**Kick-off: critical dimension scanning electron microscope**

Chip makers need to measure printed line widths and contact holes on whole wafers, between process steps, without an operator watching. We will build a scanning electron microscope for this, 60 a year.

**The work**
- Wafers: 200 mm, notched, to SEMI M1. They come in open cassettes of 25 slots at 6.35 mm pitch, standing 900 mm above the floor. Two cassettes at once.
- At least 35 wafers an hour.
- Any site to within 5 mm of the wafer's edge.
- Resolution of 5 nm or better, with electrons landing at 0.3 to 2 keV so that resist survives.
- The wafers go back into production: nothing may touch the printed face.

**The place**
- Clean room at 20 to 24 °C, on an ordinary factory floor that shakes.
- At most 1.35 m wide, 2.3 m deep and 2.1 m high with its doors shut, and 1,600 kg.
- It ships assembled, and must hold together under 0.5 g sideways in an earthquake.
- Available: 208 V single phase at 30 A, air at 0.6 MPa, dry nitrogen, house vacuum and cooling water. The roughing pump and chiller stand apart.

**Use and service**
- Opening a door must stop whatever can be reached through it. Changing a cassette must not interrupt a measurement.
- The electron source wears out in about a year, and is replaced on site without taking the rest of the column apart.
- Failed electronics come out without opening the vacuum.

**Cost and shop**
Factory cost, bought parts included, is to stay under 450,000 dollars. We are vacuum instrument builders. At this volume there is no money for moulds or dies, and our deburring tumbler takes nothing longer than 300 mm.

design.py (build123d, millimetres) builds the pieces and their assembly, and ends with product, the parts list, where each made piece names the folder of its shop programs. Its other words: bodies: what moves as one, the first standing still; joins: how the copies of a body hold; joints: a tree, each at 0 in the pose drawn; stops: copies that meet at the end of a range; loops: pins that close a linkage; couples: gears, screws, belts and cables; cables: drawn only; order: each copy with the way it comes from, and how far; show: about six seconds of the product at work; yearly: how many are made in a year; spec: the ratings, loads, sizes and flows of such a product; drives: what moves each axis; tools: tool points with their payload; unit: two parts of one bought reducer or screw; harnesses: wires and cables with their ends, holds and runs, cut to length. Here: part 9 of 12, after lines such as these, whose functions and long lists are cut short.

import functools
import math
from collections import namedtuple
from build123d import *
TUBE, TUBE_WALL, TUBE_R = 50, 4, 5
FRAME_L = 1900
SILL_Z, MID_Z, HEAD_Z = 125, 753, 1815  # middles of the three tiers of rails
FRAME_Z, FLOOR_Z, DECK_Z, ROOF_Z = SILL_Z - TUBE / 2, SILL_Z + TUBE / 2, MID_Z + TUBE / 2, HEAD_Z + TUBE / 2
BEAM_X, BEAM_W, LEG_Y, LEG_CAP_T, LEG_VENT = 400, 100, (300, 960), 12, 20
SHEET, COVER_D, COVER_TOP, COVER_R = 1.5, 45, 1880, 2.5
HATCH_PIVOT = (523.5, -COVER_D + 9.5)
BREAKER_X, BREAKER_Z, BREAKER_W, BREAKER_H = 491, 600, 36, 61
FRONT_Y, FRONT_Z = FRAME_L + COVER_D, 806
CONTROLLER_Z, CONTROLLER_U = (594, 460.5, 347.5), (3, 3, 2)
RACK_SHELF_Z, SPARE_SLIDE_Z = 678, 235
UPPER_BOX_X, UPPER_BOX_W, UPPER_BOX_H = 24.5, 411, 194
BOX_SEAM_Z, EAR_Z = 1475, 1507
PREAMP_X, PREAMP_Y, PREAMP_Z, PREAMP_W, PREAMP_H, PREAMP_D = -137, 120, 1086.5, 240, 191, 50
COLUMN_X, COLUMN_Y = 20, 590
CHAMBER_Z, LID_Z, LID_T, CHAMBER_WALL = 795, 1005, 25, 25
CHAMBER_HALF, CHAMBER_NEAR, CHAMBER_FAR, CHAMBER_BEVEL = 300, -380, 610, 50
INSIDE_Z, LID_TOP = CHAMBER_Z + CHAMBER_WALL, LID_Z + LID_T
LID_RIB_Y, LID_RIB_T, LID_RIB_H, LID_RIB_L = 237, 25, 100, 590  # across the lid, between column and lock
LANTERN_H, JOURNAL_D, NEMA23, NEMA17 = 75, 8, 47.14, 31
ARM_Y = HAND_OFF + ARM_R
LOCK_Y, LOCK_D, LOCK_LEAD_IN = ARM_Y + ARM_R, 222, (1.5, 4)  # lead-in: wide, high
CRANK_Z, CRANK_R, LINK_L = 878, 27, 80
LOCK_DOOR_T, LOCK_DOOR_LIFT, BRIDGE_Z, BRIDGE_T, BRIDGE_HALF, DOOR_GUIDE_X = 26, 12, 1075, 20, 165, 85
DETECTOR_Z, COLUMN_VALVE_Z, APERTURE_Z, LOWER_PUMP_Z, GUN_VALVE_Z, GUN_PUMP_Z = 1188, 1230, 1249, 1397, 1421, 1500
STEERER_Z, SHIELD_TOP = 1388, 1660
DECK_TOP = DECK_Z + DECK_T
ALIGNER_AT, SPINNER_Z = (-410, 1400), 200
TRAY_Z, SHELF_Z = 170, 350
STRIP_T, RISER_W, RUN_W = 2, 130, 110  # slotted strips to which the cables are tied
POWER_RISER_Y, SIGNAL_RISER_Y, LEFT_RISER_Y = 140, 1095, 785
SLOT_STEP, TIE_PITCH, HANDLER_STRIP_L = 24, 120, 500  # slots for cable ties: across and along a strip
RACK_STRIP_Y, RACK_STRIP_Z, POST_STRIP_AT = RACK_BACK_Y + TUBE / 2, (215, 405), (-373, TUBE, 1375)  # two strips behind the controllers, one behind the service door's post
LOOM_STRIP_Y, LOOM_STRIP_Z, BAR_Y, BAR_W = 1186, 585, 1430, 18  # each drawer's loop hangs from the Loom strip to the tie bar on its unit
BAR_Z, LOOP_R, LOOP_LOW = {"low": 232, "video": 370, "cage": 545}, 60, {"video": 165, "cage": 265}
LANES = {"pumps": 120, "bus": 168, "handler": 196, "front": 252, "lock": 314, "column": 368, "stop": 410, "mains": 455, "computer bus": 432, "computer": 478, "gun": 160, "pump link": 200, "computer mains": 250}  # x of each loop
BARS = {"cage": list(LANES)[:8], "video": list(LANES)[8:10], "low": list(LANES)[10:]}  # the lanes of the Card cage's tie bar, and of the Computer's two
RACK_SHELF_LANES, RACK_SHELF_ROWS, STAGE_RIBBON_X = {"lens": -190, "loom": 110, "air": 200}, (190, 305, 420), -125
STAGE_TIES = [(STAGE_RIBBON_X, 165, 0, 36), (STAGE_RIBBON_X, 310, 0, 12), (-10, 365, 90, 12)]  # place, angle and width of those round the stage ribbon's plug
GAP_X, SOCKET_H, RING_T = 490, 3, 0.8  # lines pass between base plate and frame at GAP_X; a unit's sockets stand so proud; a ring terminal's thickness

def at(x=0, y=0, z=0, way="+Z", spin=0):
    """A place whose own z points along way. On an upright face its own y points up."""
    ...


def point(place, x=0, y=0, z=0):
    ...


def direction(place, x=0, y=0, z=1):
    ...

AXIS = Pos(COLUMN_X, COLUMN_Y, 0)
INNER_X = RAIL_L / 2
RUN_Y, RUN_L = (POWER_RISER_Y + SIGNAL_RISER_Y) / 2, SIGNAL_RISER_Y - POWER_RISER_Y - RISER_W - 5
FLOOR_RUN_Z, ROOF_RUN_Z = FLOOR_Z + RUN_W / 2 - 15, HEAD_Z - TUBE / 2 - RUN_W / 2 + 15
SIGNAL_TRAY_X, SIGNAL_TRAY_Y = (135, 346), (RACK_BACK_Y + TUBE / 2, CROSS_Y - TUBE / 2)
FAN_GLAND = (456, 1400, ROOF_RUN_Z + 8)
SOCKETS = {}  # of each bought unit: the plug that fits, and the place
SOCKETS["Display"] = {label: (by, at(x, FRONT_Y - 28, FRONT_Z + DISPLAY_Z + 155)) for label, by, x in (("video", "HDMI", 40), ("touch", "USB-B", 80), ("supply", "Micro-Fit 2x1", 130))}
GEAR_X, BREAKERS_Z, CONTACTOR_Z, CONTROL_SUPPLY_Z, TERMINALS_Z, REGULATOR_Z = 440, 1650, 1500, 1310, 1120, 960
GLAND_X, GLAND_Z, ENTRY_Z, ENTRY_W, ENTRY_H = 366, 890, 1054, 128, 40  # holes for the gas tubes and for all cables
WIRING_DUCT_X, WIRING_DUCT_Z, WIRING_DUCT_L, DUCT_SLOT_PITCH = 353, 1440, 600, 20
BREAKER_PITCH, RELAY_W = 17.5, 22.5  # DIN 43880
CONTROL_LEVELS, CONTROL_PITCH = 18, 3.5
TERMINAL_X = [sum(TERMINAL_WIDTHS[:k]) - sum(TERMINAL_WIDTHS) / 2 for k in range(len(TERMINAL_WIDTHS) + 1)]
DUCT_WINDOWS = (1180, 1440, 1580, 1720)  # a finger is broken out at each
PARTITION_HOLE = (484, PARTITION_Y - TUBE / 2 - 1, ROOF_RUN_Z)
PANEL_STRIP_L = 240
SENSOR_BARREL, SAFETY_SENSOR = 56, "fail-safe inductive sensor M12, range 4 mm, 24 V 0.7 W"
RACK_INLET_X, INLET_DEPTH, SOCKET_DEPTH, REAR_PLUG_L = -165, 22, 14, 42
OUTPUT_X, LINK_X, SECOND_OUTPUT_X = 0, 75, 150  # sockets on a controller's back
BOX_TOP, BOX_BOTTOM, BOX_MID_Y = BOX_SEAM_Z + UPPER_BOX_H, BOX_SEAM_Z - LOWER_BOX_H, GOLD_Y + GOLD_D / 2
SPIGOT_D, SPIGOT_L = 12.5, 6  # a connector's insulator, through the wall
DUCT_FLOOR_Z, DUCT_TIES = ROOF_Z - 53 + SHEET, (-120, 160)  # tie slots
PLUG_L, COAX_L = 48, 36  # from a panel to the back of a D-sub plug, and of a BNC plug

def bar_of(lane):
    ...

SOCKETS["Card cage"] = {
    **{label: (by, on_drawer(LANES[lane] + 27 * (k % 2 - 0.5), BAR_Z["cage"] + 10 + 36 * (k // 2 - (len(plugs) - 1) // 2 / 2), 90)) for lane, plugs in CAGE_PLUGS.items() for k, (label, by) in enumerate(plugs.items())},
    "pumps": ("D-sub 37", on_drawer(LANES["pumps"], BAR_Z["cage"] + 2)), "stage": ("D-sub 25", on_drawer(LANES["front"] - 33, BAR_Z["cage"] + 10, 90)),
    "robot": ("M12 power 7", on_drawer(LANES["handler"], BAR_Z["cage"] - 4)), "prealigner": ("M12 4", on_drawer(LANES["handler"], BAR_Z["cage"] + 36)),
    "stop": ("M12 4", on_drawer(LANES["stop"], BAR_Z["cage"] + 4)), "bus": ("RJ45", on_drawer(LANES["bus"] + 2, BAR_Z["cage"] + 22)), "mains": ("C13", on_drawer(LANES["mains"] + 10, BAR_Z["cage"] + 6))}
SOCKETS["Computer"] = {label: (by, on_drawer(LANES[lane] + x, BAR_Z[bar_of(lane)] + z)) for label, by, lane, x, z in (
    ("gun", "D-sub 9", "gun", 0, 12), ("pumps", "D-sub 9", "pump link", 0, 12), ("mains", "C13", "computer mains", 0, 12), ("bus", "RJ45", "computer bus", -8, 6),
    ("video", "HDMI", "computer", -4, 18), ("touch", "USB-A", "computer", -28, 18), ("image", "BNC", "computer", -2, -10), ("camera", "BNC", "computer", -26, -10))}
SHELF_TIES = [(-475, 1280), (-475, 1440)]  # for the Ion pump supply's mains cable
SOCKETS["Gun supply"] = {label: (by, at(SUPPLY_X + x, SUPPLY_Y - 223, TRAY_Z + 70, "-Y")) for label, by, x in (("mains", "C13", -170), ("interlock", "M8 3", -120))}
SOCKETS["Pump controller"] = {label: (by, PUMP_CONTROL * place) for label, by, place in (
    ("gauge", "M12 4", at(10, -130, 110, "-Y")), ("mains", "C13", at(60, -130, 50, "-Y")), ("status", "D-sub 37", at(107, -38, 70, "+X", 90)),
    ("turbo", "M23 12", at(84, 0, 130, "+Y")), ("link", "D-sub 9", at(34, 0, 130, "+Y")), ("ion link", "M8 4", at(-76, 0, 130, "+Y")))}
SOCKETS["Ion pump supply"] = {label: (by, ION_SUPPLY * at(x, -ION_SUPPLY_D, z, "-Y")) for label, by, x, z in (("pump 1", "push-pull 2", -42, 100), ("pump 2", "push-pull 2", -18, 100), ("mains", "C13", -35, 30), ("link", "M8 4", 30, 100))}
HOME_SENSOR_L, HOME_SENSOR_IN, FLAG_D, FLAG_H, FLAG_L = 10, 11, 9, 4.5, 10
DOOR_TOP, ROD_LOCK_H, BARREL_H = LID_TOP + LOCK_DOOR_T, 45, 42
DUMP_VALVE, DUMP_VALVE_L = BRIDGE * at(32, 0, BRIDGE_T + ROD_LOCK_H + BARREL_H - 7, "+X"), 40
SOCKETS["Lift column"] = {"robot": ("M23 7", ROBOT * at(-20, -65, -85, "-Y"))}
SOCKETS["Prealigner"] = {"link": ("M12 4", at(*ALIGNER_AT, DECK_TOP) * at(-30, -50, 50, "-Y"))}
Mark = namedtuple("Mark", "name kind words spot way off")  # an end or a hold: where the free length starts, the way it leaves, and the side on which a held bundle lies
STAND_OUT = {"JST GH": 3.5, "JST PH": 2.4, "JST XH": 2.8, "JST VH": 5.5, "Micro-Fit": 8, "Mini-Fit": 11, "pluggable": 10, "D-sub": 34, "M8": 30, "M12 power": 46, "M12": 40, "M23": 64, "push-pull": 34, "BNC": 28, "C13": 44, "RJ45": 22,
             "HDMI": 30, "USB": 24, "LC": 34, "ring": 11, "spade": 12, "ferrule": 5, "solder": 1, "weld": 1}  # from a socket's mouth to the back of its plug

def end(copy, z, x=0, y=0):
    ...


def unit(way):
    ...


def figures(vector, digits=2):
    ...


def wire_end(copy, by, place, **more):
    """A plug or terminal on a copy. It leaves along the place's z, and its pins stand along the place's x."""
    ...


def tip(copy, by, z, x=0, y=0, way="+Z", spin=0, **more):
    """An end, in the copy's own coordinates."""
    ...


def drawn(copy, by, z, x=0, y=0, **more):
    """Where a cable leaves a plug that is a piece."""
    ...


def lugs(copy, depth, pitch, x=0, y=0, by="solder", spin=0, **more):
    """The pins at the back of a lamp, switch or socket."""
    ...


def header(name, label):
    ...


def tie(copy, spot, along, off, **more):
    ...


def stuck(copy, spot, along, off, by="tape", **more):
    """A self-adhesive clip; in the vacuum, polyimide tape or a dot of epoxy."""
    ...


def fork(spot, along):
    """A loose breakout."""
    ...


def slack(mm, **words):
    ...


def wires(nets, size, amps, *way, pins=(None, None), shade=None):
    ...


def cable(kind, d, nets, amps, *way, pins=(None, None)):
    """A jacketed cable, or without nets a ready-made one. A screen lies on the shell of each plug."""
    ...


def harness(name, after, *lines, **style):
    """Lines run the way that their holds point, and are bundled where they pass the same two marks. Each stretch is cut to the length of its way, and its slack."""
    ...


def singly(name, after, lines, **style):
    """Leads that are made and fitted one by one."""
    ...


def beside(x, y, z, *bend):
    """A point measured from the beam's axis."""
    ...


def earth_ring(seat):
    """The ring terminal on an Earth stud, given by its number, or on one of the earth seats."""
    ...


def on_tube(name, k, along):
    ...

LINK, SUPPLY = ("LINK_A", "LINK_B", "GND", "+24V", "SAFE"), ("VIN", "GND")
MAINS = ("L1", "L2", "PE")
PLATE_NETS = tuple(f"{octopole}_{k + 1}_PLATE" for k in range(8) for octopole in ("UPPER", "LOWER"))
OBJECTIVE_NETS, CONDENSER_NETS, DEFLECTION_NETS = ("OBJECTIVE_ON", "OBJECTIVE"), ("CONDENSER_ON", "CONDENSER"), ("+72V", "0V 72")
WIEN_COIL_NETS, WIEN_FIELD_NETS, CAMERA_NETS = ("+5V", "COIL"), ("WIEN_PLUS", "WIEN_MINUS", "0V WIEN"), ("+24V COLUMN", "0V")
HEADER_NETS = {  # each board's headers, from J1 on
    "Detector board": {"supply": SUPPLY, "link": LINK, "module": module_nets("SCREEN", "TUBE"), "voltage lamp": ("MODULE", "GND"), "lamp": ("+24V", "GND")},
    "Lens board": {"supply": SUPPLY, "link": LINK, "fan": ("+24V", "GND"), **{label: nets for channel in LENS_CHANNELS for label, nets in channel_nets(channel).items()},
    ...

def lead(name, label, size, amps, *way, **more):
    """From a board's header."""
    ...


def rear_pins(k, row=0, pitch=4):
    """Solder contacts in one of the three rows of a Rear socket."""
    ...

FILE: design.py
def column_box_wiring():
    """The Column plug's contacts are soldered in groups along its length: plates, objective, Wien filter behind 8 empty ones, camera."""
    scan, board, y, feed = "Scan board", "Deflection board", BOX_MID_Y, "Terminal block-1"
    front = lambda name, label, level: (header(name, label).spot.X, level, header(name, label).spot.Z)
    cups = lambda x, pitch=1.4: lugs("Column plug-1", SPIGOT_L, pitch, x)
    through = lambda dx, dy: [(UPPER_BOX_X + dx, y + dy, BOX_SEAM_Z + rise) for rise in (25, -22)]
    return singly("Column box", "Column plug-1", {
        "scan supply": wires((f"{CAMERA_NETS[0]}>VIN", "0V>GND"), "AWG24", 0.3, lugs(feed, SPIGOT_L, 4, y=3), (168, 91, 1618), header(scan, "supply")),
        "control": lead(scan, "control", "AWG26", 0.05, front(scan, "control", 75), lugs("Signal plug-5", SPIGOT_L, 1.4)),
        "video": lead(scan, "video", "AWG26", 0.03, slack(0, cover="twisted"), front(scan, "video", 105), (-160, 112, 1610), lugs("Coaxial plug-5", 8, 3)),
        "level": lead(scan, "level", "AWG26", 0.03, slack(0, cover="twisted"), front(scan, "level", 120), (-135, 120, 1630), lugs("Coaxial plug-6", 8, 3)),
        "ramps": lead(scan, "deflection", "AWG26", 0.01, front(scan, "deflection", y + 6), front(board, "scan", y + 6), header(board, "scan")),
        "lamp": lead(scan, "lamp", "AWG24", 0.2, front(scan, "lamp", y - 4), *through(6, -4), (-80, y, 1390), lugs("Signal plug-6", SPIGOT_L, 2.8)),
        "camera": wires(CAMERA_NETS, "AWG24", 0.15, lugs(feed, SPIGOT_L, 4, y=-3), (168, 85, 1600), *through(-3, -6), (118, y - 23, 1400), cups(23, 2.8)),
        "plates": lead(board, "plates", "AWG26", 0.005, (118, y + 14, header(board, "plates").spot.Z), cups(-14)),
        "72 V": wires((f"{DEFLECTION_NETS[0]}>VIN", f"{DEFLECTION_NETS[1]}>GND"), "AWG22", 0.3, lugs("Power plug-1", 8, 6, y=4), (-138, 90, 1404), header(board, "supply"), pins=(None, (1, 3))),
        "objective": wires(OBJECTIVE_NETS, "AWG22", 0.7, lugs("Power plug-1", 8, 6, y=-4), (-150, 85, 1385), (70, y - 1, 1375), (118, y - 1, 1375), cups(1, 2.8)),
        "wien": wires(WIEN_COIL_NETS + WIEN_FIELD_NETS, "AWG22 600 V", (0.15, 0.15, 0, 0, 0), rear_pins(7, pitch=3), (202, y - 12, 1405), (118, y - 12, 1385), cups(12, 2))}, dressed=True)


def preamplifier_wiring():
    name, level = "Preamplifier board", PREAMP_Y + 12
    out = lambda label: (header(name, label).spot.X, level, header(name, label).spot.Z)
    sockets = {"supply": "Signal plug-1", "link": "Signal plug-2", "image": "Signal plug-3", "monitor": "Coaxial plug-1", "level": "Coaxial plug-2", "video": "Coaxial plug-3", "detector": "Coaxial plug-4"}
    pins = lambda copy: lugs(copy, SPIGOT_L if copy.startswith("Signal") else 8, 2.8)
    return singly("Preamplifier", "Signal plug-4", {
        **{label: lead(name, label, "AWG26", 0.3 if label == "supply" else 0.05, slack(0, cover="twisted"), out(label), pins(copy)) for label, copy in sockets.items()},
        "module": lead(name, "bias", "AWG26", 0.05, out("bias"), (PREAMP_X, level, PREAMP_Z - 56), tip("Bias module-1", "solder", 13, 0, 6, pitch=2.5)),
        "bias": wires(BIAS_NETS, "AWG24 600 V", 0.001, tip("Bias module-1", "solder", 13, 0, -6, pitch=5), (PREAMP_X, level + 4, PREAMP_Z - 68), pins("Signal plug-4"))}, dressed=True)


DETECTOR_NETS, BIAS_NETS = ("SCINTILLATOR", "MULTIPLIER", "0V HV"), ("BIAS", "0V BIAS")


# ---------------------------------------------------------------- wiring of mains, earth and safety circuits

LAST = "@handler roof"  # the looms of the frame are laid before the side panels go on
STRIP_X, RISER_LANES = INNER_X - STRIP_T, (-36, -12, 12, 36)
RISERS = {"power": (1, POWER_RISER_Y), "signal": (2, SIGNAL_RISER_Y), "left": (3, LEFT_RISER_Y), "far left": (4, SIGNAL_RISER_Y)}


def rows_of(middle, length, first, last):
    """Places of a strip's rows of slots, from the one next to first to the one next to last."""
    count = int(length / TIE_PITCH)
    a, b = (round((v - middle) / TIE_PITCH + (count - 1) / 2) for v in (first, last))
    return [middle + (k - (count - 1) / 2) * TIE_PITCH for k in (*range(a, b, 1 if b > a else -1), b)]


def riser(name, lane, first, last=None, way=None):
    """Ties up or down a riser, in one of its four lanes."""
    (k, y), way = RISERS[name], way or ("+Z" if last > first else "-Z")
    side = 1 if k <= 2 else -1
    return [tie(f"Riser strip-{k}", (side * STRIP_X, y + RISER_LANES[lane], z), way, (-side, 0, 0)) for z in rows_of((SILL_Z + HEAD_Z) / 2, HEAD_Z - SILL_Z, first, last or first)]


def riser_corner(name, lane, z, aside=8):
    k, y = RISERS[name]
    return ((STRIP_X - aside) * (1 if k <= 2 else -1), y + RISER_LANES[lane], z)


def side_run(copy, lane, first, last):
    """Ties along a strip on the right side, in its lower (-1), middle or upper lane."""
    _, y, z = end(copy, 0)
    return [tie(copy, (STRIP_X, v, z + SLOT_STEP * lane), (0, last - first, 0), "-X") for v in rows_of(y, HANDLER_STRIP_L if copy.startswith("Handler") else RUN_L, first, last)]


floor_run, roof_run, handler_run = (functools.partial(side_run, copy) for copy in ("Run strip-1", "Run strip-2", "Handler strip-1"))


def across_floor(lane, first, last):
    return [tie("Run strip-3", (x, SIGNAL_RISER_Y - 20 + SLOT_STEP * lane, FLOOR_Z + STRIP_T), (last - first, 0, 0), "+Z") for x in rows_of(0, RUN_L, first, last)]


def across_front(lane, first, last, way=None):
    return [tie("Run strip-4", (x, FRAME_L, ROOF_RUN_Z + SLOT_STEP * lane), way or (last - first, 0, 0), "-Y") for x in rows_of(0, RUN_L, first, last)]


def behind_rack(k, lane, first, last):
    """Ties along the upright (0) or the level strip behind the controllers."""
    spot = (RACK_STRIP_Y + RUN_W / 2 + SLOT_STEP * lane, RACK_STRIP_Z[1]) if k else (RACK_STRIP_Y + STRIP_T, RACK_STRIP_Z[0] + SLOT_STEP * lane)
    return [tie(f"Run strip-{5 + k}", (x, *spot), (last - first, 0, 0), "+Z" if k else "+Y") for x in rows_of(0, RUN_L, first, last)]


def drawer_loop(lane):
    """From the Loom strip in a hanging loop, long enough to let the drawer out, to the tie bar on its unit."""
    x, z, low = LANES[lane], BAR_Z[bar_of(lane)], LOOP_LOW[bar_of(lane)]
    near, far = LOOM_STRIP_Y + LOOP_R, BAR_Y - LOOP_R
    hang = [(x, near, LOOM_STRIP_Z + 8), (x, near, low), (x, far, low), (x, far, z + 8)]
    return [tie("Loom strip-1", (x, LOOM_STRIP_Y, LOOM_STRIP_Z), "+Y", "+Z"), slack(0, r=LOOP_R, cover="braid"), *hang, bar_tie(lane)]


def bar_tie(lane):
    return tie("Card cage-1" if lane in BARS["cage"] else "Computer-1", (LANES[lane], BAR_Y, BAR_Z[bar_of(lane)]), "+Y", "+Z")


def unit_socket(name, label):
    """The plug in one of a bought unit's sockets."""
    by, place = SOCKETS[name][label]
    return wire_end(name + "-1", by, place * Pos(0, 0, SOCKET_H), keyed="coding, and the label: " + label)._replace(name=f"{name} {label}")


cage, computer = functools.partial(unit_socket, "Card cage"), functools.partial(unit_socket, "Computer")

# The Power terminals, from the left: three tiers of control levels, a terminal (L1, L2, PE) for each branch, and the feed. Levels of one net are joined by plug-in bridges.
SAFE_24, PANEL_24 = "+24V SAFETY", "+24V PANEL"
CONTROL_TIERS = [
    {"hatch": (SAFE_24, "STOP_A1", "0V", "STOP_B1"), "door": (SAFE_24, "DOOR_A1", "0V", "DOOR_B1"), "emergency": ("STOP_A1", "STOP_A2", "STOP_B1", "STOP_B2"),
     "dump": ("PORT_OK", "0V", SAFE_24, "SPOOL"), "display": ("+24V DISPLAY", "0V")},
    {"port 1": (SAFE_24, "PORT_A1", SAFE_24, "PORT_B"), "port 2": ("PORT_A1", "PORT_A", SAFE_24, "PORT_B"), "column": CAMERA_NETS * 2, "bay door": (SAFE_24, "DOOR_A", "0V", "DOOR_B", "DOOR_A1", "DOOR_B1")},
    {"panel": (PANEL_24, "0V", "READY", "START", "STOP_A2", "STOP_A", "STOP_B2", "STOP_B", "NO_LEAK"), "stop": ("DOOR_OK", "PORT_OK", "0V", "NO_LEAK"), "interlock": ("GUN_LOOP_A", "GUN_LOOP_B")},
]
CONTROL_NETS = {name: nets for tier in CONTROL_TIERS for name, nets in tier.items()}
BRANCHES = {"fan": 6, "rack 1": 5, "rack 2": 5, "rack 3": 5, "gun": 5, "pumps": 4, "cage": 3, "computer": 2, "ion": 1}  # and the breaker of each
TIER_Y, TERMINAL_FACE = [TUBE - depth for depth in (15, 30, 45)], 28


def level_x(k):
    return GEAR_X + (TERMINAL_X[k] + TERMINAL_X[k + 1]) / 2


def branch_x(name):
    return level_x(CONTROL_LEVELS + [*BRANCHES, "feed"].index(name))


def branch_nets(name):
    return (f"L1 F{BRANCHES[name]}", f"L2 F{BRANCHES[name]}", "PE")


def from_terminals(name, back=POWER_RISER_Y):
    """From the underside of a cable's terminals through the Entry grommet, to so far behind the plate."""
    if name in CONTROL_NETS:
        tier = next(k for k, cables in enumerate(CONTROL_TIERS) if name in cables)
        first = sum(len(nets) for nets in list(CONTROL_TIERS[tier].values())[:list(CONTROL_TIERS[tier]).index(name)])
        x, y, z, spin, pitch = (level_x(first) + level_x(first + len(CONTROL_NETS[name]) - 1)) / 2, TIER_Y[tier], ENTRY_Z + 8 - 8 * tier, 0, CONTROL_PITCH
    else:
        x, y, z, spin, pitch = branch_x(name), TIER_Y[1], ENTRY_Z - 5 * ([*BRANCHES, "feed"].index(name) % 2 * 2 - 1) * (name != "feed"), 90, 15
    return [wire_end("Power terminals-1", "ferrule", at(x, y, TERMINALS_Z - TERMINAL_FACE, "-Z", spin), pitch=pitch)._replace(name="terminals " + name), (x, y, z), (x, back, z), slack(4)]


def control(name, kind, d, amps, back, *way, **more):
    return cable(kind, d, CONTROL_NETS[name], amps, *from_terminals(name, back), *way, **more)


def clamps(copy, label, z, way, spots):
    """Ferrules in a unit's upper or lower face: each net's (x, y)."""
    x, y = (sum(values) / len(spots) for values in zip(*spots.values()))
    return wire_end(copy, "ferrule", at(x, y, z, way), pins={net: [round(u, 1), v, z] for net, (u, v) in spots.items()})._replace(name=label)


def side_by_side(nets, x, y, pitch):
    return {net: (x + pitch * (k - (len(nets) - 1) / 2), y) for k, net in enumerate(nets)}

def gear_wiring():
    """On the power plate. Mains lie at the back of the duct, control wires at its front; both leave it by its windows."""
    duct, top, (low, middle, high, head) = {"in": "Wiring duct-1"}, TERMINALS_Z + TERMINAL_FACE, DUCT_WINDOWS

    def trunk(y):
        """From the terminals into the duct, and up it as far as a window."""
        forks = [fork((WIRING_DUCT_X, y, z - 32), "+Z") for z in (middle, high)]
        start = [fork((WIRING_DUCT_X + 24, y, low), "-X"), slack(0, **duct), (WIRING_DUCT_X, y, low)]
        return lambda z: [*start, *(mark for stop in forks[:DUCT_WINDOWS.index(z)] for mark in (slack(0, **duct), stop))]

    back, front = 34, 13
    mains, signal = trunk(back), trunk(front)
    out = lambda y, z, x: [(WIRING_DUCT_X, y, z), (x, y, z)]
    breaker_x = [end("Branch breakers-1", 0, (k - 2.5) * BREAKER_PITCH)[0] for k in range(6)]
    breaker = lambda k, nets, s: clamps("Branch breakers-1", f"breaker {k} {'out' if s > 0 else 'in'}", BREAKERS_Z + s * 42, "+Z" if s > 0 else "-Z", side_by_side(nets, breaker_x[k - 1], 22, BREAKER_PITCH / 2))
    contactor = lambda label, nets, x, y, s: clamps("Contactor-1", label, CONTACTOR_Z + s * 40, "+Z" if s > 0 else "-Z", side_by_side(nets, GEAR_X + x, y, 12))
    supply = lambda label, nets, x, y, s, pitch=12: clamps("Control supply-1", label, CONTROL_SUPPLY_Z + s * 100, "+Z" if s > 0 else "-Z", side_by_side(nets, GEAR_X + x, y, pitch))
    branch_top = lambda name, nets: [clamps("Power terminals-1", "terminals " + name, top, "+Z", {net: (branch_x(name), y) for net, y in zip(nets, TIER_Y[::-1])}), (branch_x(name), TIER_Y[1], low)]
    feed, switched, header_fork = MAINS[:2], ("L1 K", "L2 K"), fork((breaker_x[0] - 18, back, head), "+X")
    power = harness("Power plate, mains", "Power terminals-1",
                    wires(feed, "6 mm2", 15, *branch_top("feed", feed), *mains(high), *out(back, high, GEAR_X + 12), contactor("contactor line", feed, 12, 30, 1)),
                    *(wires(branch_nets(name)[:2], "1.5 mm2", 3, *branch_top(name, branch_nets(name)[:2]), *mains(head), (WIRING_DUCT_X, back, head), header_fork, (breaker_x[k - 1], 22, head), breaker(k, branch_nets(name)[:2], 1))
                      for name, k in BRANCHES.items() if not name.startswith(("rack", "ion"))),
                    wires(branch_nets("ion"), "1.5 mm2", 0.3, *branch_top("ion", branch_nets("ion")), *mains(middle), *out(back, middle, GEAR_X - 24), supply("supply loop", branch_nets("ion"), -24, 30, 1)),
                    wires(branch_nets("ion")[:2], "1.5 mm2", 1.6, supply("supply line", branch_nets("ion")[:2], -40, 12, 1), *out(back - 8, middle - 4, GEAR_X - 40)[::-1], slack(0, **duct), mains(head)[-1],
                          (WIRING_DUCT_X, back, head), header_fork, (breaker_x[0], 22, head), breaker(1, branch_nets("ion")[:2], 1)), dressed=True)
    links = singly("Power plate", "Power terminals-1", {
        "standing feed": wires(feed, "6 mm2", 1.6, contactor("contactor line", feed, 12, 5, 1), breaker(1, feed, -1)),
        "switched feed": wires(switched, "6 mm2", 13, contactor("contactor load", switched, 12, 22, -1), (GEAR_X + 12, 22, middle - 4), (breaker_x[5] - 6, 22, middle - 4), (breaker_x[5] - 6, 22, high), breaker(6, switched, -1)),
        "earth": wires(["PE"], "6 mm2", 0, earth_ring("power plate"), (GEAR_X + 63, TUBE - 4, low + 18), (branch_x("feed"), TIER_Y[0], low), clamps("Power terminals-1", "terminals earth", top, "+Z", {"PE": (branch_x("feed"), TIER_Y[0])}))}, dressed=True)

    levels = {}
    for y, tier in zip(TIER_Y, CONTROL_TIERS):
        for k, net in enumerate(net for nets in tier.values() for net in nets):
            levels.setdefault(net, []).append((level_x(k), y))
    relay_x, outputs = end("Safety relay-1", 0)[0], (SAFE_24, PANEL_24, "+24V DISPLAY", CAMERA_NETS[0], "0V")
    inputs, contacts = (SAFE_24, "0V", "START", "SPOOL", "STOP_A", "STOP_B", "DOOR_A", "DOOR_B", "PORT_A", "PORT_B"), ("DOOR_OK", "PORT_OK", "GUN_LOOP_A", "GUN_LOOP_B")
    tops = lambda label, nets: clamps("Power terminals-1", label, top, "+Z", {net: levels[net].pop() for net in nets})
    relay = lambda label, nets, s, skip=0: clamps("Safety relay-1", label, BREAKERS_Z + s * 42, "+Z" if s > 0 else "-Z", {net: (relay_x + (k % 4 - 1.5) * RELAY_W / 4, TIER_Y[2 - k // 4]) for k, net in enumerate(nets, skip)})
    auxiliary = (SAFE_24, "READY", "0V")
    rise = lambda mark: [mark, (mark.spot.X, front, low)]
    direct = harness("Power plate, 24 V", "Power terminals-1", wires(outputs, "0.75 mm2", (1, 0.2, 1.5, 0.45, 3.2), supply("supply outputs", outputs, -20, 22, -1), tops("terminals 24 V", outputs)), dressed=True)
    safety = harness("Power plate, safety", "Power terminals-1",
                     wires(inputs, "0.5 mm2", (1, 0.1, *[0.01] * 8), *rise(tops("terminals inputs", inputs)), *signal(high), *out(front, high, relay_x), relay("relay inputs", inputs, -1)),
                     wires(contacts, "0.5 mm2", 0.1, *rise(tops("terminals outputs", contacts)), *signal(head), *out(front, head - 6, relay_x), relay("relay outputs", contacts, 1)),
                     wires(auxiliary, "0.5 mm2", 0.3, *rise(tops("terminals contactor", auxiliary)), *signal(middle), *out(front, middle + 4, GEAR_X - 14),
                           clamps("Contactor-1", "contactor auxiliary", CONTACTOR_Z - 40, "-Z", {net: (GEAR_X - 14, y) for net, y in zip(auxiliary, (-10, 5, 20))})), dressed=True)
    coil = harness("Power plate, contactor coil", "Power terminals-1", wires(["COIL_ON"], "0.5 mm2", 0.3, relay("relay contactor", ["COIL_ON"], -1, 11), (relay_x + 8, 40, high + 14), (GEAR_X - 14, 42, high - 10), contactor("contactor coil", ["COIL_ON"], -14, 42, 1)), dressed=True)
    return [power, *links, direct, safety, coil]


def facilities_wiring():
    """Each device of the facilities panel has its own screws of the Panel terminals, whose tracks lead to the plug."""
    devices = [("Power lamp-1", 40, "ferrule", (PANEL_24, "0V")), ("Ready lamp-1", 40, "ferrule", ("READY", "0V")), ("On button-1", 40, "ferrule", (PANEL_24, "START")), ("Off button-1", 40, "ferrule", ("STOP_A2", "STOP_A")),
               ("Panel switch-2", 18, "spade 4.8", ("NO_LEAK", "CHILLER_RUN")), ("Panel switch-1", 18, "spade 4.8", (PANEL_24, "PUMP_RUN")), ("Interlock plug-1", 20, "solder", ("STOP_B2", "STOP_B")),
               ("Pump socket-1", 20, "solder", ("PUMP_RUN", "CHILLER_RUN", "0V")), ("Test socket-1", 12, "solder", (PANEL_24,)), ("Test socket-2", 12, "solder", ("0V",))]
    lines, used = {}, 0
    for k, (copy, depth, by, nets) in enumerate(devices):
        screws_at = tip("Panel terminals-1", "ferrule", 9, -12, PANEL_STRIP_L / 2 - 10 * used - 5 * len(nets), "-X", 90, pitch=10)
        (x, _, z), y, level = end(copy, 0), TUBE + 9, screws_at.spot.Z
        lane = x if abs(z - level) < 20 else 343 + 6 * abs(k - 4.5)
        lines[copy.lower()] = wires(nets, "0.5 mm2", 0.05, lugs(copy, depth, 7, by=by, spin=90), *([(x, y - 12, z), (lane, y, (z + level) / 2)] if lane != x else []), (lane, y, level), screws_at)
        used += len(nets)
    return singly("Facilities", "@right pillar", lines, dressed=True)


def breaker_studs(z):
    return tip("Main breaker-1", "ferrule", -50, 0, z, "-Z", pitch=BREAKER_W / 2)


def supply_wiring():
    """The inlet's earth goes straight to a screw of its own in the frame; each bond has its own screw, on bare metal."""
    x, y, _ = end("Mains inlet-1", 0)
    inlet, parting = tip("Mains inlet-1", "ferrule", -16, way="-Z", pitch=5), fork((x, y, FLOOR_Z + 35), "+Z")
    falling = riser("power", 0, 790, way="-Z")
    feed = from_terminals("feed", POWER_RISER_Y + RISER_LANES[0])
    bond = lambda start, seat, size, *way: wires(["PE"], size, 0, earth_ring(start), *way, earth_ring(seat))
    return [
        harness("Mains inlet", "@right pillar", wires(("L1 IN", "L2 IN"), "6 mm2", 15, inlet, parting, *riser("power", 0, 310, 430), (BREAKER_X, POWER_RISER_Y + RISER_LANES[0], BREAKER_Z - 20), breaker_studs(-20)),
                wires(["PE"], "6 mm2", 0, inlet, parting, (x, y, FLOOR_Z + 70), (BEAM_X + 60, y + 45, FLOOR_Z + 50), earth_ring("inlet"), pins=([3], None)), cover="sleeve"),
        harness("Mains feed", "@right pillar", wires(MAINS[:2], "6 mm2", 15, *feed, *falling, (BREAKER_X, POWER_RISER_Y + RISER_LANES[0], BREAKER_Z + 20), breaker_studs(20)),
                wires(["PE"], "6 mm2", 0, *feed, *falling, riser_corner("power", 0, 680, 12), earth_ring("feed"), pins=([3], None)), cover="sleeve"),
        *singly("Earth bond", LAST, {
            "facilities panel": bond(5, "facilities panel", "2.5 mm2", (470, 25, 380)),
            "hatch": bond(4, "hatch", "2.5 mm2 flex", slack(4), (HATCH_PIVOT[0] - 4, HATCH_PIVOT[1] + 4, 1470), (500, -8, 1490), (492, 30, 1470)),
            "service door": bond(6, "service door", "2.5 mm2 flex", (-292, -70, 70), (-290, -20, 55), (-262, 25, 75)),
            "bay door": bond(7, "bay door", "2.5 mm2 flex", (-215, 1930, 70), (-245, 1905, 55), (-222, 1875, 75)),
            "chamber": bond("chamber", "mid rail", "6 mm2", (-45, 180, 770), (-25, 100, 735))})]


def mains_wiring():
    """Branch breakers: 1, 4 and 6 of 4 A, 2, 3 and 5 of 6 A; the thinnest cable behind them bears 8."""
    mains = lambda name, amps, *way, kind="3x0.75 black mains cable", d=7: cable(kind, d, branch_nets(name), amps, *from_terminals(name, POWER_RISER_Y + RISER_LANES[2]), *way)
    down = [*riser("power", 2, 910, 310), riser_corner("power", 2, FLOOR_RUN_Z, 12), *floor_run(0, 318, 438)]
    far, (_, y, _) = [*down, *floor_run(0, 558, 918)], figures(across_floor(0, 300, 60)[0].spot)
    floor = [*far, (STRIP_X - 12, y, FLOOR_RUN_Z), (BEAM_X, y, FLOOR_Z + 14), *across_floor(0, 300, 60)]
    left = [*floor, *across_floor(0, -60, -180)]
    racks = [*down, (STRIP_X - 12, RACK_STRIP_Y + 20, FLOOR_RUN_Z), *behind_rack(0, 1, 180, -60)]
    shelf = [tie("Supply shelf-1", (x, v, SHELF_Z), "+Y", "+Z") for x, v in SHELF_TIES]
    return [
        harness("Mains loom", LAST,
                *(mains(f"rack {k + 1}", 0.5, *racks, (RACK_INLET_X, RACK_STRIP_Y + 10, RACK_STRIP_Z[0] + SLOT_STEP), (RACK_INLET_X, RACK_STRIP_Y + 10, 300),
                        *((RACK_INLET_X, RACK_STRIP_Y + aside, z) for z in (*above_strip, CONTROLLER_Z[k])), drawn(f"Rack inlet-{k + 1}", "C13", REAR_PLUG_L)) for k, (aside, *above_strip) in enumerate(((-15, 380), (-27, 380), (6,)))),
                mains("cage", 3, *far, slack(6), riser_corner("signal", 0, FLOOR_RUN_Z, 26), *riser("signal", 0, 310, 430), riser_corner("signal", 0, 560), (LANES["mains"], 1075, LOOM_STRIP_Z + 4), *drawer_loop("mains"), cage("mains"),
                      kind="3x1 black mains cable flex", d=7.5),
                mains("computer", 2, *floor, (-40, y, FLOOR_Z + 10), (-50, 1140, 270), (-65, 1230, 344), (-62, 1300, 294), (-40, 1384, 172), (12, 1529, 160), (93, 1559, 158), (135, 1510, 158), (125, 1340, 158), (215, 1280, 175),
                      bar_tie("computer mains"), computer("mains"), kind="3x1.5 white mains cable flex", d=9),
                mains("gun", 1, *left, (-313, y, 190), unit_socket("Gun supply", "mains")),
                mains("pumps", 1.5, *left, (-274, y, 200), (-274, 1130, 400), unit_socket("Pump controller", "mains")),
                mains("ion", 0.3, *left, (-440, y, 200), (-475, 1150, SHELF_Z + 8), *shelf, unit_socket("Ion pump supply", "mains"))),
        harness("Fan filter mains", LAST, cable("3x0.75 black mains cable", 7, branch_nets("fan"), 0.6, *from_terminals("fan", POWER_RISER_Y + RISER_LANES[0]), *riser("power", 0, 1270, 1630), riser_corner("power", 0, ROOF_RUN_Z + SLOT_STEP, 4),
                                                *roof_run(1, 318, 918), (PARTITION_HOLE[0] - 4, 1150, ROOF_RUN_Z + 7), (PARTITION_HOLE[0] - 2, 1270, ROOF_RUN_Z + 7), (STRIP_X - 6, *FAN_GLAND[1:]), wire_end("Fan filter unit-1", "screw", at(*FAN_GLAND, "+X"), pitch=3)))]


def safety_wiring():
    sensor = lambda copy, by: tip(copy, by, -SENSOR_BARREL, way="-Z")
    lane = lambda k: POWER_RISER_Y + RISER_LANES[k]
    up = riser("power", 1, 1270, way="+Z")
    top = [*up, *riser("power", 1, 1390, 1630)]
    roof = [*top, riser_corner("power", 1, ROOF_RUN_Z), *roof_run(0, 318, 918)]
    front = [*roof, (PARTITION_HOLE[0] + 3, 1150, ROOF_RUN_Z), (PARTITION_HOLE[0] + 3, 1270, ROOF_RUN_Z), *handler_run(0, 1498, 1738), (STRIP_X - 8, FRAME_L - 62, ROOF_RUN_Z), (430, FRAME_L - 8, ROOF_RUN_Z), *across_front(0, 300, 300, "-X")]
    on_front = lambda x, z: stuck("Front panel-1", (x, FRONT_Y - SHEET, z), "-Z", "-Y")
    ports = [*front, (230, FRAME_L - 20, ROOF_RUN_Z), (230, FRAME_L - 20, 1680), *(on_front(230, z) for z in (1610, 1470, 1330)), (230, FRONT_Y - 6, 1240),
             stuck("Front panel-1", (140, FRONT_Y - SHEET, 1240), "-X", "-Y"), (50, FRONT_Y - 6, 1240), on_front(50, 1170)]
    stop_x, _, stop_z = end("Emergency stop-1", 0)
    down = riser("power", 3, 910, 670)
    floor = [*down, *riser("power", 3, 550, 310), riser_corner("power", 3, FLOOR_RUN_Z + SLOT_STEP), *floor_run(1, 318, 438)]
    far = [*floor, *floor_run(1, 558, 918)]
    rising = [*far, riser_corner("signal", 1, FLOOR_RUN_Z + SLOT_STEP, 22), *riser("signal", 1, 310, 430)]
    y = SIGNAL_RISER_Y - 20 - SLOT_STEP
    return [
        harness("Safety loom, upper", "@front panel",
                control("hatch", "4x0.25 sensor cable", 4.5, 0.05, lane(1), *up, (STRIP_X - 20, lane(1), 1400), (340, 170, 1440), sensor("Hatch sensor-1", "M12 4")),
                control("door", "4x0.25 sensor cable", 4.5, 0.05, lane(1), *top, (STRIP_X - 20, lane(1), 1700), (330, 140, 1770), sensor("Door sensor-1", "M12 4")),
                control("dump", "4x0.25 sensor cable", 4.5, 0.05, lane(1), *roof, riser_corner("signal", 0, ROOF_RUN_Z, 20), *riser("signal", 0, 1630, 1390), slack(15), (STRIP_X - 40, 1055, 1260), (160, 1050, 1310),
                        tip("Dump valve-1", "M8 4", DUMP_VALVE_L / 2, 0, 38, "+Y")),
                control("display", "2x0.75 cable", 5.4, 1.5, lane(1), *front, *across_front(0, 180, 180, "-X"), (130, FRAME_L - 16, ROOF_RUN_Z), (130, FRAME_L - 16, 1680), unit_socket("Display", "supply")),
                control("emergency", "4x0.5 cable", 5.6, 0.05, lane(1), *front, *across_front(0, 180, -300), (stop_x - 40, FRAME_L - 6, ROOF_RUN_Z), (stop_x - 40, FRAME_L - 6, 1680), on_front(stop_x - 40, 1600), on_front(stop_x - 40, 1480),
                        (stop_x - 20, FRAME_L - 30, stop_z + 60), (stop_x, FRAME_L - 30, stop_z), lugs("Emergency stop-1", 40, 5, by="ferrule")),
                *(control(f"port {k}", "4x0.25 sensor cable", 4.5, 0.05, lane(1), *ports, (end(f"Port switch-{k}", 0)[0], FRAME_L - 8, end(f"Port switch-{k}", 0)[2] + 45), (end(f"Port switch-{k}", 0)[0], FRAME_L - 8, end(f"Port switch-{k}", 0)[2]),
                          tip(f"Port switch-{k}", "lead", 24, pitch=1)) for k in (1, 2))),
        harness("Safety loom, lower", LAST,
                control("panel", "9x0.25 cable", 6.5, 0.2, lane(3), *down, (STRIP_X - 8, lane(3), 590), (470, 150, 490), (304, 165, 490), tip("Panel terminals-1", "D-sub 25", 36, 4, spin=90)),
                control("stop", "4x0.25 cable flex", 4.8, 0.1, lane(3), *rising, riser_corner("signal", 1, 540), (LANES["stop"], 1095, 560), (LANES["stop"], 1125, LOOM_STRIP_Z + 3), *drawer_loop("stop"), cage("stop")),
                control("bay door", "6x0.25 sensor cable", 5.4, 0.05, lane(3), *rising, (STRIP_X - 10, 1100, 520), (STRIP_X - 5, 1150, 690), (STRIP_X - 5, 1225, 715), *(on_tube("Side rail", k, "+Y") for k in range(4)), sensor("Door sensor-2", "M12 8")),
                control("interlock", "2x0.25 cable", 4, 0.05, lane(3), *far, (STRIP_X - 20, y, FLOOR_RUN_Z + SLOT_STEP), (BEAM_X, y, FLOOR_Z + 8), *across_floor(-1, 300, -180), (-263, y, 200), unit_socket("Gun supply", "interlock")),
                cable("5x0.5 cable 600 V", 7, WIEN_COIL_NETS + WIEN_FIELD_NETS, (0.15, 0.15, 0, 0, 0), drawn("Rear socket-7", "Mini-Fit 3x3", REAR_PLUG_L), (230, 250, 1400), (440, 210, 1380), *riser("power", 3, 1270, 1030), *floor,
                      (STRIP_X - 12, RACK_STRIP_Y + 40, FLOOR_RUN_Z + SLOT_STEP), *behind_rack(0, -1, 180, 60), (OUTPUT_X, RACK_STRIP_Y + 30, RACK_STRIP_Z[0] - SLOT_STEP), (OUTPUT_X, RACK_STRIP_Y + 30, CONTROLLER_Z[2]), drawn("Rear socket-6", "Mini-Fit 3x3", REAR_PLUG_L)))]


# ---------------------------------------------------------------- wiring between the units

STEPPER, SENSOR = ("A+", "A-", "B+", "B-"), ("+24V", "0V", "OUT")
SERVO = ("U", "V", "W", "+5V", "0V", "DATA+", "DATA-")
CHUCK_NETS = ("CHUCK_A", "CHUCK_B", "WAFER_BIAS")
WIEN_NETS = WIEN_COIL_NETS + WIEN_FIELD_NETS
LENS_NETS = PLATE_NETS + OBJECTIVE_NETS + WIEN_NETS


def named(unit_name, nets):
    return tuple(f"{net} {unit_name}" for net in nets)


X_MOTOR_NETS, LIFTER_NETS, LIMIT_NETS = named("X", STEPPER), named("LIFTER", ("DRIVE", "0V")), [named(f"LIMIT {k}", ("+24V", "OUT")) for k in (1, 2, 3, 4)]
STAGE_NETS = X_MOTOR_NETS + LIFTER_NETS + sum(LIMIT_NETS, ())
MOTOR_HALF = 28.5  # half a gear motor's side
STAGE_AMPS, STAGE_JOINT = (*[0.5] * 4, *[0.05] * 10), (STAGE_RIBBON_X, 240, RACK_SHELF_Z + 8)
PUMP_NETS = tuple(f"{net} {signal}" for signal in ("TURBO START", "TURBO AT SPEED", "VACUUM GOOD", "ION PUMPS GOOD", "FAULT") for net in ("OUT", "0V"))
PROJECTOR_NETS, RECEIVER_NETS = named("PROJECTOR", ("+5V", "0V")), named("RECEIVER", ("+5V", "0V", "NEAR", "FAR"))


def on_shelf(lane):
    return [tie("Rack shelf-1", (RACK_SHELF_LANES[lane], y, RACK_SHELF_Z), "+Y", "+Z") for y in RACK_SHELF_ROWS]


def off_shelf(lane, rise):
    return (RACK_SHELF_LANES[lane], RACK_STRIP_Y - 15, RACK_SHELF_Z + rise)


def on_tray(lane, first, last):
    x, y, z = end("Signal tray-1", STRIP_T)
    return [tie("Signal tray-1", (x + SLOT_STEP * (lane - 2.5), v, z), "+Y", "+Z") for v in rows_of(y, SIGNAL_TRAY_Y[1] - SIGNAL_TRAY_Y[0], first, last)]


def on_rib(x, way):
    return tie("Lid rib-1", beside(x, LID_RIB_Y, LID_TOP + LID_RIB_H), way, "+Z")


def on_base(x, y, way):
    return stuck("Base plate-1", (x, y, CHAMBER_Z), way, "+Z")


def behind_post(lane, first, last):
    x, y, z = POST_STRIP_AT
    return [tie("Run strip-7", (x + SLOT_STEP * lane, y + STRIP_T, v), "+Z" if last >= first else "-Z", "+Y") for v in rows_of(z, RUN_L, first, last)]


def sensor_lead(name, *way):
    return cable("3x0.14 sensor cable flex", 3.2, named(name.upper(), SENSOR), 0.02, *way, cage(name))


def home(k):
    return tip(f"Home sensor-{k}", "lead", HOME_SENSOR_L, pitch=1)


def stage_tie(k, **more):
    x, y, spin, _ = STAGE_TIES[k]
    return tie("Rack shelf-1", (x, y, RACK_SHELF_Z), "+X" if spin else "+Y", "+Z", **more)


def inline(label, by, spot, out, mate, row=(1, 0, 0)):
    """One half of a pair of plugs in a cable."""
    place = at(*spot, out)
    return Mark(label, "ends", {"by": by, "at": point(place), "out": direction(place), "row": list(row), "mates": mate}, place.position + unit(out) * STAND_OUT[by.split()[0]], unit(out), Vector())


def front_loom():
    """What stands at the chamber's service wall, and the controllers' links: over the rack shelf and the tray to the Card cage."""
    tray = [*on_tray(3, 712, 1072), slack(1.5), *drawer_loop("front")]
    shelf = [*on_shelf("loom"), slack(0, cover="spiral"), off_shelf("loom", 8), *tray]
    x, low = RACK_SHELF_LANES["loom"], RACK_SHELF_Z + 12
    motor, encoder = named("Y", STEPPER), named("Y ENCODER", ("+5V", "0V", "A+", "A-", "B+", "B-"))
    joint_at = {"motor": (52, 72, 800), "encoder": (78, 72, 807), "valves": (264, 199, 748)}
    coils = [named(f"VALVE {k}", ("+24V", "A", "B")) for k in range(1, 6)]
    valves = [wires(nets, "AWG26", 0.08, tip(f"Pilot valve-{k + 1}", "lead", 4 + 2 * k, 0, 20, "+Y", pitch=1), end(f"Pilot valve-{k + 1}", 4 + 2 * k, 0, 31), (266, 199, CHAMBER_Z + 6 + 2 * k),
                    stuck("Valve shelf-1", (262, 199, CHAMBER_Z - 9), "-Z", "+X"), inline("plug", "Micro-Fit 2x8", joint_at["valves"], "+Z", "Front loom.valves", (0, 1, 0)), pins=(None, range(3 * k + 1, 3 * k + 4))) for k, nets in enumerate(coils)]
    links = [cable("5x0.25 screened cable flex", 5.6, LINK, 0.1, drawn(f"Rear socket-{k + 1}", "Mini-Fit 3x3", REAR_PLUG_L), *([(LINK_X + 12 * k, 475 - 5 * k, CONTROLLER_Z[k]), (LINK_X + 20 * k, 490 - 14 * k, 590)] if k else []),
                   (200, 590, 585), *tray, cage(f"link {k + 1}")) for k in range(3)]
    return [
        harness("Y motor lead", "Y encoder-1", cable("4x0.5 cable", 5.6, motor, 2, tip("Y motor-1", "lead", 66, 14, -24.2, "-Y", pitch=1), inline("plug", "Mini-Fit 2x2", joint_at["motor"], "+Z", "Front loom.Y motor"))),
        harness("Y encoder lead", "Y encoder-1", cable("6x0.14 cable", 4.6, encoder, 0.1, tip("Y encoder-1", "lead", 6, 33, 0, "+X", pitch=1), (78, 45, 885), (78, 72, 850), inline("plug", "Micro-Fit 2x3", joint_at["encoder"], "+Z", "Front loom.Y encoder"))),
        harness("Valve leads", "@valve shelf", *valves),
        harness("Front loom", LAST,
                cable("4x0.5 screened cable flex", 6.5, motor, 2, inline("Y motor", "Mini-Fit 2x2", joint_at["motor"], "-Z", "Y motor lead.plug"), (52, 80, low), *shelf, cage("y motor")),
                cable("6x0.14 screened cable flex", 5.2, encoder, 0.1, inline("Y encoder", "Micro-Fit 2x3", joint_at["encoder"], "-Z", "Y encoder lead.plug"), (85, 80, low), *shelf, cage("y encoder")),
                sensor_lead("y home", home(1), stuck("Air manifold-1", (46, 165, 805), "-Z", "-X"), (42, 150, 760), (50, 110, low + 10), *shelf),
                cable("2x0.25 white sensor cable flex", 3.6, named("AIR", ("+24V", "OUT")), 0.02, tip("Pressure switch-1", "lead", 18, pitch=1), (95, 110, 810), (150, 85, 775), (x + 10, 100, low), *shelf, cage("air pressure")),
                cable("3x0.25 screened cable 5 kV flex", 5.5, CHUCK_NETS, 0.001, drawn("Stage feedthrough-1", "push-pull 3", 18, 0, -15), (-152, 140, 875), (-160, 130, 760), (-60, 100, low + 14), (x - 30, 100, low), *shelf, cage("chuck")),
                cable("14x0.14 screened twisted pair cable flex", 7, STAGE_NETS, STAGE_AMPS, inline("stage", "D-sub 25", STAGE_JOINT, "+Y", "Service side, stage.plug"), stage_tie(1), stage_tie(2),
                      (x - 20, STAGE_TIES[2][1], low), *shelf[2:], cage("stage")),
                cable("15x0.14 cable flex", 6.6, sum(coils, ()), 0.08, inline("valves", "Micro-Fit 2x8", joint_at["valves"], "-Z", "Valve leads.plug", (0, 1, 0)), (264, 199, 698), (180, 110, 705), (x, 120, low), *shelf, cage("valves")),
                *links)]


def lock_loom():
    """From under the lock, and from the sensors in the lid, along the tray to the Card cage."""
    loop = [*on_tray(5, 1072, 1072), slack(1.5), *drawer_loop("lock")]
    gather = [fork((190, 905, 625), "+X"), slack(0, cover="ties"), (300, 925, 610), *loop]
    lid = [*riser("left", 0, 1030, 550), riser_corner("left", 0, RACK_STRIP_Z[1] + 12, 12), (-420, RACK_STRIP_Y + 31, RACK_STRIP_Z[1] + 12), *behind_rack(1, -1, -300, -60), (40, RACK_STRIP_Y + 25, RACK_STRIP_Z[1] + 6),
           (40, RACK_STRIP_Y + 20, 625), (300, 560, 615), *on_tray(5, 712, 952), *loop]
    on_motor = lambda x, y, way: stuck("Gear motor-2", beside(x, ARM_Y + y, 665), way, (x, y, 0))
    off_lid = lambda copy: [slack(15), end(copy, 95), (-430, 680, LID_TOP + 110), riser_corner("left", 0, LID_TOP + 70)]
    return harness(
        "Lock loom", LAST,
        cable("6x0.5 screened cable flex", 7, named("ARM", STEPPER + ("BRAKE+", "BRAKE-")), 1.3, wire_end("Gear motor-2", "lead", AXIS * at(28, ARM_Y, 625, "+X"), pitch=1), *gather, cage("arm motor")),
        *(sensor_lead(f"arm home {k}", home(sensor), end(f"Home sensor-{sensor}", 25), (*end(f"Home sensor-{sensor}", 25)[:2], 720), *way, *gather)
          for k, sensor, way in ((1, 3, [on_motor(MOTOR_HALF, 0, "-Z")]), (2, 5, [(-30, 935, 680), on_motor(0, MOTOR_HALF, "+X")]))),
        cable("2x0.25 sensor cable flex", 3.6, named("SEAL", ("+24V", "OUT")), 0.02, tip("Pressure switch-2", "lead", 18, pitch=1), end("Pressure switch-2", 35), (40, 1140, 670), (90, 960, 630), *gather, cage("seal pressure")),
        cable("2x0.25 cable flex", 3.6, named("FORELINE", ("+24V", "0V")), 0.25, tip("Foreline valve-1", "lead", 52, 0, -78, "-Y", pitch=1), end("Foreline valve-1", 52, 0, -100), (20, 820, 620), *gather, cage("foreline valve")),
        sensor_lead("leak", tip("Leak sensor-1", "lead", 16, pitch=1), end("Leak sensor-1", 60), (290, 900, 300), (375, 850, 480), (370, 850, 590), (310, 930, 590), *loop),
        cable("6x0.14 screened cable flex", 5.2, PROJECTOR_NETS + RECEIVER_NETS, 0.05, drawn("Signal feedthrough-2", "push-pull 26", 20), *off_lid("Signal feedthrough-2"), *lid, cage("height")),
        cable("duplex fibre black", 4, None, 0, tip("Fibre feedthrough-1", "LC", 20), *off_lid("Fibre feedthrough-1"), *lid, cage("fibres")))

def column_loom():
    """From the column's electronics through the roof duct, and from column, lock and display, down the signal riser to both drawers."""
    falling = lambda z: [mark for level in range(z, 600, -TIE_PITCH) for mark in riser("signal", 2, level, way="-Z")]
    to_cage = [riser_corner("signal", 2, 615, 12), (LANES["column"], SIGNAL_RISER_Y + 12, 615), *drawer_loop("column")]
    to_computer = [riser_corner("signal", 2, LOOM_STRIP_Z + 8, 16), *drawer_loop("computer")]
    y, z = end("Cable duct-1", 0)[1], DUCT_FLOOR_Z
    duct = [tie("Cable duct-1", (x, y, z), "+X", "+Z") for x in DUCT_TIES]
    roof = [duct[1], (330, y + 10, z + 10), (STRIP_X - 40, 260, ROOF_RUN_Z - SLOT_STEP), *roof_run(-1, 438, 918), riser_corner("signal", 2, ROOF_RUN_Z - SLOT_STEP, 28), *falling(1630)]
    post = [(-300, 110, 1500), *behind_post(1, 1675, 1675), (-345, 75, z + 10), (-230, y, z + 10), duct[0], *roof]
    preamplifier = lambda k, x: [drawn(f"Signal plug-{k}", "D-sub 9", PLUG_L), slack(8), (x, 145, 1275), (-295, 120, 1275), fork((-298, 115, 1350), "+Z"), slack(0, cover="ties"), *post]
    front = [*across_front(-1, 180, 300), (430, FRAME_L - 8, ROOF_RUN_Z - SLOT_STEP), (STRIP_X - 8, FRAME_L - 62, ROOF_RUN_Z - SLOT_STEP), *handler_run(-1, 1738, 1378),
             (PARTITION_HOLE[0] - 3, 1270, ROOF_RUN_Z - 6), (PARTITION_HOLE[0] - 3, 1130, ROOF_RUN_Z - 6), *falling(1630)]
    screen = lambda label, x: [unit_socket("Display", label), (x, FRAME_L - 14, ROOF_RUN_Z - SLOT_STEP), *front, *to_computer, computer(label)]
    loop_to = lambda z, *spots: [slack(15), *spots, (STRIP_X - 45, SIGNAL_RISER_Y + 5, z + 90), *falling(z)]
    return harness(
        "Column loom", LAST,
        cable("2x0.5 screened cable flex", 5.6, SUPPLY, 0.3, *preamplifier(1, -223), *to_cage, cage("preamplifier supply")),
        cable("5x0.25 screened cable flex", 5.6, LINK, 0.1, *preamplifier(2, -160), *to_cage, cage("preamplifier link")),
        cable("coax 75 ohm black", 5, ("IMAGE", "GND"), 0.03, *preamplifier(3, -121), *to_computer, computer("image")),
        cable("9x0.14 screened twisted pair cable flex", 6.5, HEADER_NETS["Scan board"]["control"], 0.05, drawn("Signal plug-5", "D-sub 9", PLUG_L), (37, 78, 1770), (40, 105, 1815), (90, 135, 1822), (215, 135, 1822), (290, 175, z + 12), *roof[2:], *to_cage, cage("scan")),
        cable("HDMI cable", 6, None, 0.1, *screen("video", 40)), cable("USB cable", 4, None, 0.1, *screen("touch", 80)),
        cable("coax 75 ohm black", 5, named("CAMERA", ("VIDEO", "GND")), 0.03, tip("Camera-1", "BNC", 16, 66, way="+X"), *loop_to(1150, (330, 500, 1233)), *to_computer, computer("camera")),
        cable("4x0.14 screened cable flex", 4.6, named("STEERER", ("X+", "X-", "Y+", "Y-")), 0.001, tip("Beam steerer-1", "push-pull 4", 40), *loop_to(1390, (20, 400, STEERER_Z), (330, 420, STEERER_Z + 20)), *to_cage, cage("steerer")),
        cable("12x0.14 screened cable flex", 6.5, named("APERTURE", ("+5V", "0V", *(f"{wire}{k}" for k in (1, 2) for wire in ("SIN", "COS", "RETURN", "A", "B")))), 0.1, tip("Aperture drive-1", "push-pull 12", 100),
              *loop_to(1150, (360, COLUMN_Y + 10, APERTURE_Z + 10)), *to_cage, cage("aperture")),
        cable("7x0.14 screened cable flex", 5.4, named("LOCK GAUGE", ("+24V", "0V", "OUT", "VACUUM_A", "VACUUM_B", "AIR_A", "AIR_B")), 0.05, tip("Lock gauge-1", "M12 8", 66), *loop_to(1150, (75, 982, 1235), (300, 1010, 1215)), *to_cage, cage("lock gauge")),
        cable("4x0.14 sensor cable flex", 3.6, named("LOCK DOOR", ("+24V", "0V", "SHUT", "OPEN")), 0.02, tip("Lock cylinder-1", "lead", ROD_LOCK_H + 20, 0, 32, "+Y", pitch=1), (20, 1112, 1127), (110, 1112, 1110),
              stuck("Bridge-1", (180, 1076, BRIDGE_Z + BRIDGE_T), "+X", "+Z"), *loop_to(1030, (300, 1090, 1125)), *to_cage, cage("lock door")),
        cable("6x0.5 screened cable flex", 7, named("CRANK", STEPPER + ("BRAKE+", "BRAKE-")), 1.3, wire_end("Gear motor-1", "lead", AXIS * at(CHAMBER_HALF + LANTERN_H + 92, LOCK_Y, CRANK_Z - 28, "-Z"), pitch=1), *falling(670), *to_cage, cage("crank motor")),
        *(sensor_lead(f"crank home {k}", home(sensor), end(f"Home sensor-{sensor}", 30), *way, *falling(670), *to_cage)
          for k, sensor, way in ((1, 2, [(375, 1118, 815), on_base(430, 1110, "+X"), (486, 1108, 800)]), (2, 4, [(375, 985, 815), on_base(430, 1010, (1, 1, 0)), (486, 1070, 805)]))))


def handler_loom():
    """The Lift column takes power and the bus of the robot's four servo amplifiers, which it houses."""
    x, z = LANES["handler"], MID_Z - 60
    turn_back = [fork((150, 1250, z), "+X"), (x, 1250, z), (x, 1110, z), (x, 1110, LOOM_STRIP_Z + 6), *drawer_loop("handler")]
    return harness(
        "Handler loom", LAST,
        cable("7x0.75 screened cable flex", 8.5, named("ROBOT", ("+24V", "0V", "+24V LOGIC", "0V LOGIC", "BUS_H", "BUS_L", "ENABLE")), (6.2, 6.2, 0.5, 0.5, 0.05, 0.05, 0.05), unit_socket("Lift column", "robot"), *turn_back, cage("robot")),
        cable("4x0.25 screened cable flex", 5.3, named("ALIGNER", ("+24V", "0V", "BUS_H", "BUS_L")), (1, 1, 0.05, 0.05), unit_socket("Prealigner", "link"), (ALIGNER_AT[0] - 30, 1245, DECK_TOP + 50), (ALIGNER_AT[0] - 30, 1240, MID_Z),
              *(on_tube("Cross rail", k, "+X") for k in range(6, 10)), *turn_back, cage("prealigner")))
